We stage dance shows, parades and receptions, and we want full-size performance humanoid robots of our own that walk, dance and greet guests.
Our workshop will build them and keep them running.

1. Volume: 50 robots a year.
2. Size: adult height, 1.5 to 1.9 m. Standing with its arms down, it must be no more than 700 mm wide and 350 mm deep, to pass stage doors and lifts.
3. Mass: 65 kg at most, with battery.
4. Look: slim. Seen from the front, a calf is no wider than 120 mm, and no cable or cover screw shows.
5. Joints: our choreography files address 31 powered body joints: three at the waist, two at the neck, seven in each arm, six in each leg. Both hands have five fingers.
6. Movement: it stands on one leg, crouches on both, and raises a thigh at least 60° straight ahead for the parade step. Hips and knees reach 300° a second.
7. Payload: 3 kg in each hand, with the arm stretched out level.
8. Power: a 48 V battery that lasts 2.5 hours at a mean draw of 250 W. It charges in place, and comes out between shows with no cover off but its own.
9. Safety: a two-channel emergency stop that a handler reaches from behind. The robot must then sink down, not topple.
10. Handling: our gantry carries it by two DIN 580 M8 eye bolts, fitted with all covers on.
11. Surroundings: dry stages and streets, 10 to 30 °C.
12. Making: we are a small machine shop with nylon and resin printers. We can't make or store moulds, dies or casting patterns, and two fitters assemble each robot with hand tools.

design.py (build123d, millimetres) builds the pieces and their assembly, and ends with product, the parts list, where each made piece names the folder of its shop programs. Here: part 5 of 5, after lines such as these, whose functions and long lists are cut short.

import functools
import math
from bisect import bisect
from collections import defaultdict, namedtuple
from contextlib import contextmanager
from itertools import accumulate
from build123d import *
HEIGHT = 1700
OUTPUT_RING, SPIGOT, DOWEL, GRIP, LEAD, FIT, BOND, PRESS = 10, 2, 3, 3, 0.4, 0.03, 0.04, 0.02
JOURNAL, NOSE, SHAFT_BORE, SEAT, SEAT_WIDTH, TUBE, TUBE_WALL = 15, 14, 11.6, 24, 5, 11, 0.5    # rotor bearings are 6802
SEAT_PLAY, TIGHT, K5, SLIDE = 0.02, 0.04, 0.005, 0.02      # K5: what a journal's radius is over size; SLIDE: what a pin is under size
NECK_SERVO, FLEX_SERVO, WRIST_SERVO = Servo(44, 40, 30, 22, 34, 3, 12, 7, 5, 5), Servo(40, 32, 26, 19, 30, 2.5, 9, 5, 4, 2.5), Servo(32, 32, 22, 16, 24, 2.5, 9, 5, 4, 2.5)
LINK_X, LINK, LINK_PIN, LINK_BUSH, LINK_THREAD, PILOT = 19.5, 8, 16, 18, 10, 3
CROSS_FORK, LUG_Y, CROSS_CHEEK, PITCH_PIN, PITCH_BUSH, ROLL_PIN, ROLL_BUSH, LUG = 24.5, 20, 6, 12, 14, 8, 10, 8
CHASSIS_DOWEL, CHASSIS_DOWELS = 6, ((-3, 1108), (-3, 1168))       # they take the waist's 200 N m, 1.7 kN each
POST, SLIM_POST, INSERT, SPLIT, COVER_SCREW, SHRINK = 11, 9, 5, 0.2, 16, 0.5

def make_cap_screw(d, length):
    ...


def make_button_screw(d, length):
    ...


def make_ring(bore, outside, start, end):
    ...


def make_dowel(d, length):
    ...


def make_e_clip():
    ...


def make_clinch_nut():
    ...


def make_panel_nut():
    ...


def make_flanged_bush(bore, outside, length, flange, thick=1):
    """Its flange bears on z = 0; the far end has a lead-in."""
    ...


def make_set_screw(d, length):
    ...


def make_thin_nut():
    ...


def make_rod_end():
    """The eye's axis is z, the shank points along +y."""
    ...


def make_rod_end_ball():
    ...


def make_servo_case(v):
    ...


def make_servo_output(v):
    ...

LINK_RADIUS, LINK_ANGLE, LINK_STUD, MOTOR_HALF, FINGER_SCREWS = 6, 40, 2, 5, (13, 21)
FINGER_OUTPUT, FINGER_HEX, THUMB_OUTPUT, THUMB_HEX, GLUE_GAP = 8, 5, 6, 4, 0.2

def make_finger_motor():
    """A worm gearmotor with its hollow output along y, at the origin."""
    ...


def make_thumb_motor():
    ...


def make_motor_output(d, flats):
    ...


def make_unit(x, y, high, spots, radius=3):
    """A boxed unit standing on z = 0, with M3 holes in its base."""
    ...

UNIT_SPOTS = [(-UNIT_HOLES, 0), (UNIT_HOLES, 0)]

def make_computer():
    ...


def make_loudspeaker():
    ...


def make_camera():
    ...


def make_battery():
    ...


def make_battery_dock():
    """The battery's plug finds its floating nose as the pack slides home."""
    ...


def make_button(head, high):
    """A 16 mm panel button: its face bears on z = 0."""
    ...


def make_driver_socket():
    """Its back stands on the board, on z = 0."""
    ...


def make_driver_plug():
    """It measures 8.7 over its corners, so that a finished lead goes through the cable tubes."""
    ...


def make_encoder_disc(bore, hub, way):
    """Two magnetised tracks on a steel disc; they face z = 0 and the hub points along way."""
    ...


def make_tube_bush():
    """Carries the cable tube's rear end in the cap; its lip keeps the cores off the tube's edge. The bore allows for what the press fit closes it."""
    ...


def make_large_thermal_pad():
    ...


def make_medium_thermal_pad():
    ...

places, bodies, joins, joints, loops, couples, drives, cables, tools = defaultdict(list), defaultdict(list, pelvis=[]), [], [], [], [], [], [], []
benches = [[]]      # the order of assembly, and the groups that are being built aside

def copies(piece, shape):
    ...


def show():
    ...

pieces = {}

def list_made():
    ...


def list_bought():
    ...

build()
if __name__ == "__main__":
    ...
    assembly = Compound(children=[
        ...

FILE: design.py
        *copies("Rotor encoder disc", make_encoder_disc(JOURNAL - PRESS, (17, 0, 2.8), 1)),  # Rotor encoder disc
        *copies("Output encoder disc", make_encoder_disc(TUBE - 2 * PRESS, (12.6, 0, 2.9), -1)),  # Output encoder disc
        *copies("Driver socket", make_driver_socket()),  # Driver socket
        *copies("Driver plug", make_driver_plug()),  # Driver plug
        *copies("Tube bush", make_tube_bush()),  # Tube bush
        *copies("Large thermal pad", make_large_thermal_pad()),  # Large thermal pad
        *copies("Medium thermal pad", make_medium_thermal_pad()),  # Medium thermal pad
        *copies("Neck and twist actuator case", make_servo_case(NECK_SERVO)),  # Neck and twist actuator case
        *copies("Neck and twist actuator output", make_servo_output(NECK_SERVO)),  # Neck and twist actuator output
        *copies("Flexion actuator case", make_servo_case(FLEX_SERVO)),  # Flexion actuator case
        *copies("Flexion actuator output", make_servo_output(FLEX_SERVO)),  # Flexion actuator output
        *copies("Wrist actuator case", make_servo_case(WRIST_SERVO)),  # Wrist actuator case
        *copies("Wrist actuator output", make_servo_output(WRIST_SERVO)),  # Wrist actuator output
        *copies("Finger motor", make_finger_motor()),  # Finger motor
        *copies("Thumb motor", make_thumb_motor()),  # Thumb motor
        *copies("Rod end", make_rod_end()),  # Rod end
        *copies("Rod end ball", make_rod_end_ball()),  # Rod end ball
        *copies("Pitch bush", make_flanged_bush(PITCH_PIN, PITCH_BUSH, CROSS_CHEEK, 20)),  # Pitch bush
        *copies("E-clip", make_e_clip()),  # E-clip
        *copies("Battery", make_battery()),  # Battery
        *copies("Computer", make_computer()),  # Computer
        *copies("Loudspeaker", make_loudspeaker()),  # Loudspeaker
        *copies("Finger motor output", make_motor_output(FINGER_OUTPUT, FINGER_HEX)),  # Finger motor output
        *copies("Thumb motor output", make_motor_output(THUMB_OUTPUT, THUMB_HEX)),  # Thumb motor output
        *copies("Stereo camera", make_camera()),  # Stereo camera
        *copies("Contactor", make_unit(44, 36, 34, UNIT_SPOTS, 8)),  # Contactor
        *copies("Converter", make_unit(58, 50, 16, UNIT_SPOTS)),  # Converter
        *copies("Inertial unit", make_unit(38, 24, 11, UNIT_SPOTS)),  # Inertial unit
        *copies("Hand controller", make_unit(24, 20, 4, [], 1)),  # Hand controller
        *copies("Stop button", make_button(30, 18)),  # Stop button
        *copies("Power switch", make_button(19, 4)),  # Power switch
        *copies("Charging socket", make_button(21, 5)),  # Charging socket
        *copies("Battery dock", make_battery_dock()),  # Battery dock
        *copies("Safety relay", make_unit(50, 36, 22, UNIT_SPOTS)),  # Safety relay
        *copies("Brake chopper", make_unit(50, 36, 28, UNIT_SPOTS)),  # Brake chopper
        *copies("Panel nut M16", make_panel_nut()),  # Panel nut M16
        *copies("Roll bush", make_flanged_bush(ROLL_PIN, ROLL_BUSH, LUG, 15)),  # Roll bush
        *copies("Link bush", make_ring(LINK_PIN + BOND, LINK_BUSH + TIGHT, 0, LINK)),  # Link bush
        *copies("Jam nut M6", make_thin_nut()),  # Jam nut M6
        *copies("Finger stud", make_dowel(LINK_STUD, 10)),  # Finger stud
        *copies("Precharge unit", make_unit(40, 22, 14, UNIT_SPOTS)),  # Precharge unit
        *copies("Logic fuse", make_unit(44, 18, 14, UNIT_SPOTS)),  # Logic fuse
        *copies("Chassis dowel", make_dowel(CHASSIS_DOWEL, 12)),  # Chassis dowel
        *copies("Set screw M4x5 with thread lock", make_set_screw(4, 5)),  # Set screw M4x5 with thread lock
        *copies("Finger pin", make_dowel(3, 16)),  # Finger pin
        *copies("Insert M3", make_ring(3, 4, -INSERT, 0)),  # Insert M3
        *copies("Clinch nut M5", make_clinch_nut()),  # Clinch nut M5
        *copies("Standoff M3x8", make_ring(3, 4.2, 0, 8)),  # Standoff M3x8
        *copies("Screw M2x8", make_cap_screw(2, 8)),  # Screw M2x8
        *copies("Screw M3x8", make_cap_screw(3, 8)),  # Screw M3x8
        *copies("Screw M3x10", make_cap_screw(3, 10)),  # Screw M3x10
        *copies("Screw M3x12", make_cap_screw(3, 12)),  # Screw M3x12
        *copies("Screw M3x16", make_cap_screw(3, 16)),  # Screw M3x16
        *copies("Screw M3x20", make_cap_screw(3, 20)),  # Screw M3x20
        *copies("Screw M3x25", make_cap_screw(3, 25)),  # Screw M3x25
        *copies("Screw M3x40", make_cap_screw(3, 40)),  # Screw M3x40
        *copies("Screw M4x5 with thread lock", make_cap_screw(4, 5)),  # Screw M4x5 with thread lock
        *copies("Screw M4x16", make_cap_screw(4, 16)),  # Screw M4x16
        *copies("Screw M4x10 with thread lock", make_cap_screw(4, 10)),  # Screw M4x10 with thread lock
        *copies("Screw M4x12", make_cap_screw(4, 12)),  # Screw M4x12
        *copies("Screw M5x6 with thread lock", make_cap_screw(5, 6)),  # Screw M5x6 with thread lock
        *copies("Screw M5x10 with thread lock", make_cap_screw(5, 10)),  # Screw M5x10 with thread lock
        *copies("Screw M5x12 with thread lock", make_cap_screw(5, 12)),  # Screw M5x12 with thread lock
        *copies("Screw M5x16", make_cap_screw(5, 16)),  # Screw M5x16
        *copies("Screw M6x10 with thread lock", make_cap_screw(6, 10)),  # Screw M6x10 with thread lock
        *copies("Screw M6x16", make_cap_screw(6, 16)),  # Screw M6x16
        *copies("Tie screw M3x35", make_button_screw(3, 35)),  # Tie screw M3x35
        *copies("Tie screw M3x40", make_button_screw(3, 40)),  # Tie screw M3x40
        *copies("Button screw M2.5x6", make_button_screw(2.5, 6)),  # Button screw M2.5x6
        *copies("Button screw M6x12 with thread lock", make_button_screw(6, 12)),  # Button screw M6x12 with thread lock
    ])
    list_made()
    list_bought()
    product = {
        "name": "Full-size performance humanoid robot", "yearly": 50, "balances": True,
        "pieces": pieces, "bodies": bodies, "joins": joins, "joints": joints, "loops": loops, "couples": couples, "drives": drives, "tools": tools,
        # Supply rails:
        #   48 V drives: battery, 60 A fuse, dock, two contactors in series, the power board's 85 A studs; 40 A lasting. Five fused chains: left arm and neck (15 A), left leg (30 A),
        #   waist cranks (15 A), waist yaw and right leg (30 A), right arm (15 A). The brake chopper, on the studs, burns what the motors give back.
        #   48 V logic: battery, 5 A fuse, power switch; 3 A. It feeds the converter and, by a 1 A fuse and a core of its own in each chain, the gate drivers and
        #   controllers of all 23 driver boards. It stays on when the drives are cut, so that no board draws on the precharge.
        #   12 V: converter, 10 A; computer with its fan, inertial unit, safety relay, precharge unit, contactor coils. 5 V: the computer's USB port, 1 A; camera.
        #   Charge: the socket on the back, 54.6 V 8 A, to the pack's protection board, which reports charge and temperature to the computer by CAN.
        # Each module's motor, thermistor and two encoders end on its own driver board; the bought actuators have theirs built in. Phase current, lasting and peak:
        # large 14 and 44 A, medium 10 and 28 A (in the shoulders, at 70 N m, 20 A), small 7 and 16 A. A chain runs from the power board through the hollow shafts,
        # from plug to plug. The hand controllers drive the finger motors. The loudspeaker hangs on the computer.
        # The last plug of a chain holds 120 ohms, and the motors' short leads inside a module are left off
        # Stop: the button's two channels go to the safety relay. It tells the computer at once, which takes the robot down onto knees and forearms,
        # and 3 s later drops both contactors, each by a delayed contact of its own. There are no brakes:
        # a driver that loses the drive rail shorts its windings, fed by the logic line or, if that fails too, by its own motor, and the robot sinks down.
        # The relay closes again only on the operator's reset, and only if both mirror contacts show their contactors open. The second contactor then closes at once;
        # the precharge unit fills the capacitors past the first and closes it.
        "cables": cables,
        # The four dowel holes are reamed through chassis and bulkhead together, once the two are screwed up.
        "tolerances": {"together": [["Chassis", "Bulkhead"]]},
        "order": benches[0],
        "show": show(),
        "spec": {"size": [610, 298, HEIGHT], "grams": 55000, "volts": 48, "watts": 250, "run_hours": 2.5,
                 "mates": [["Lifting post-1", "M8"], ["Lifting post-2", "M8"]]},
    }
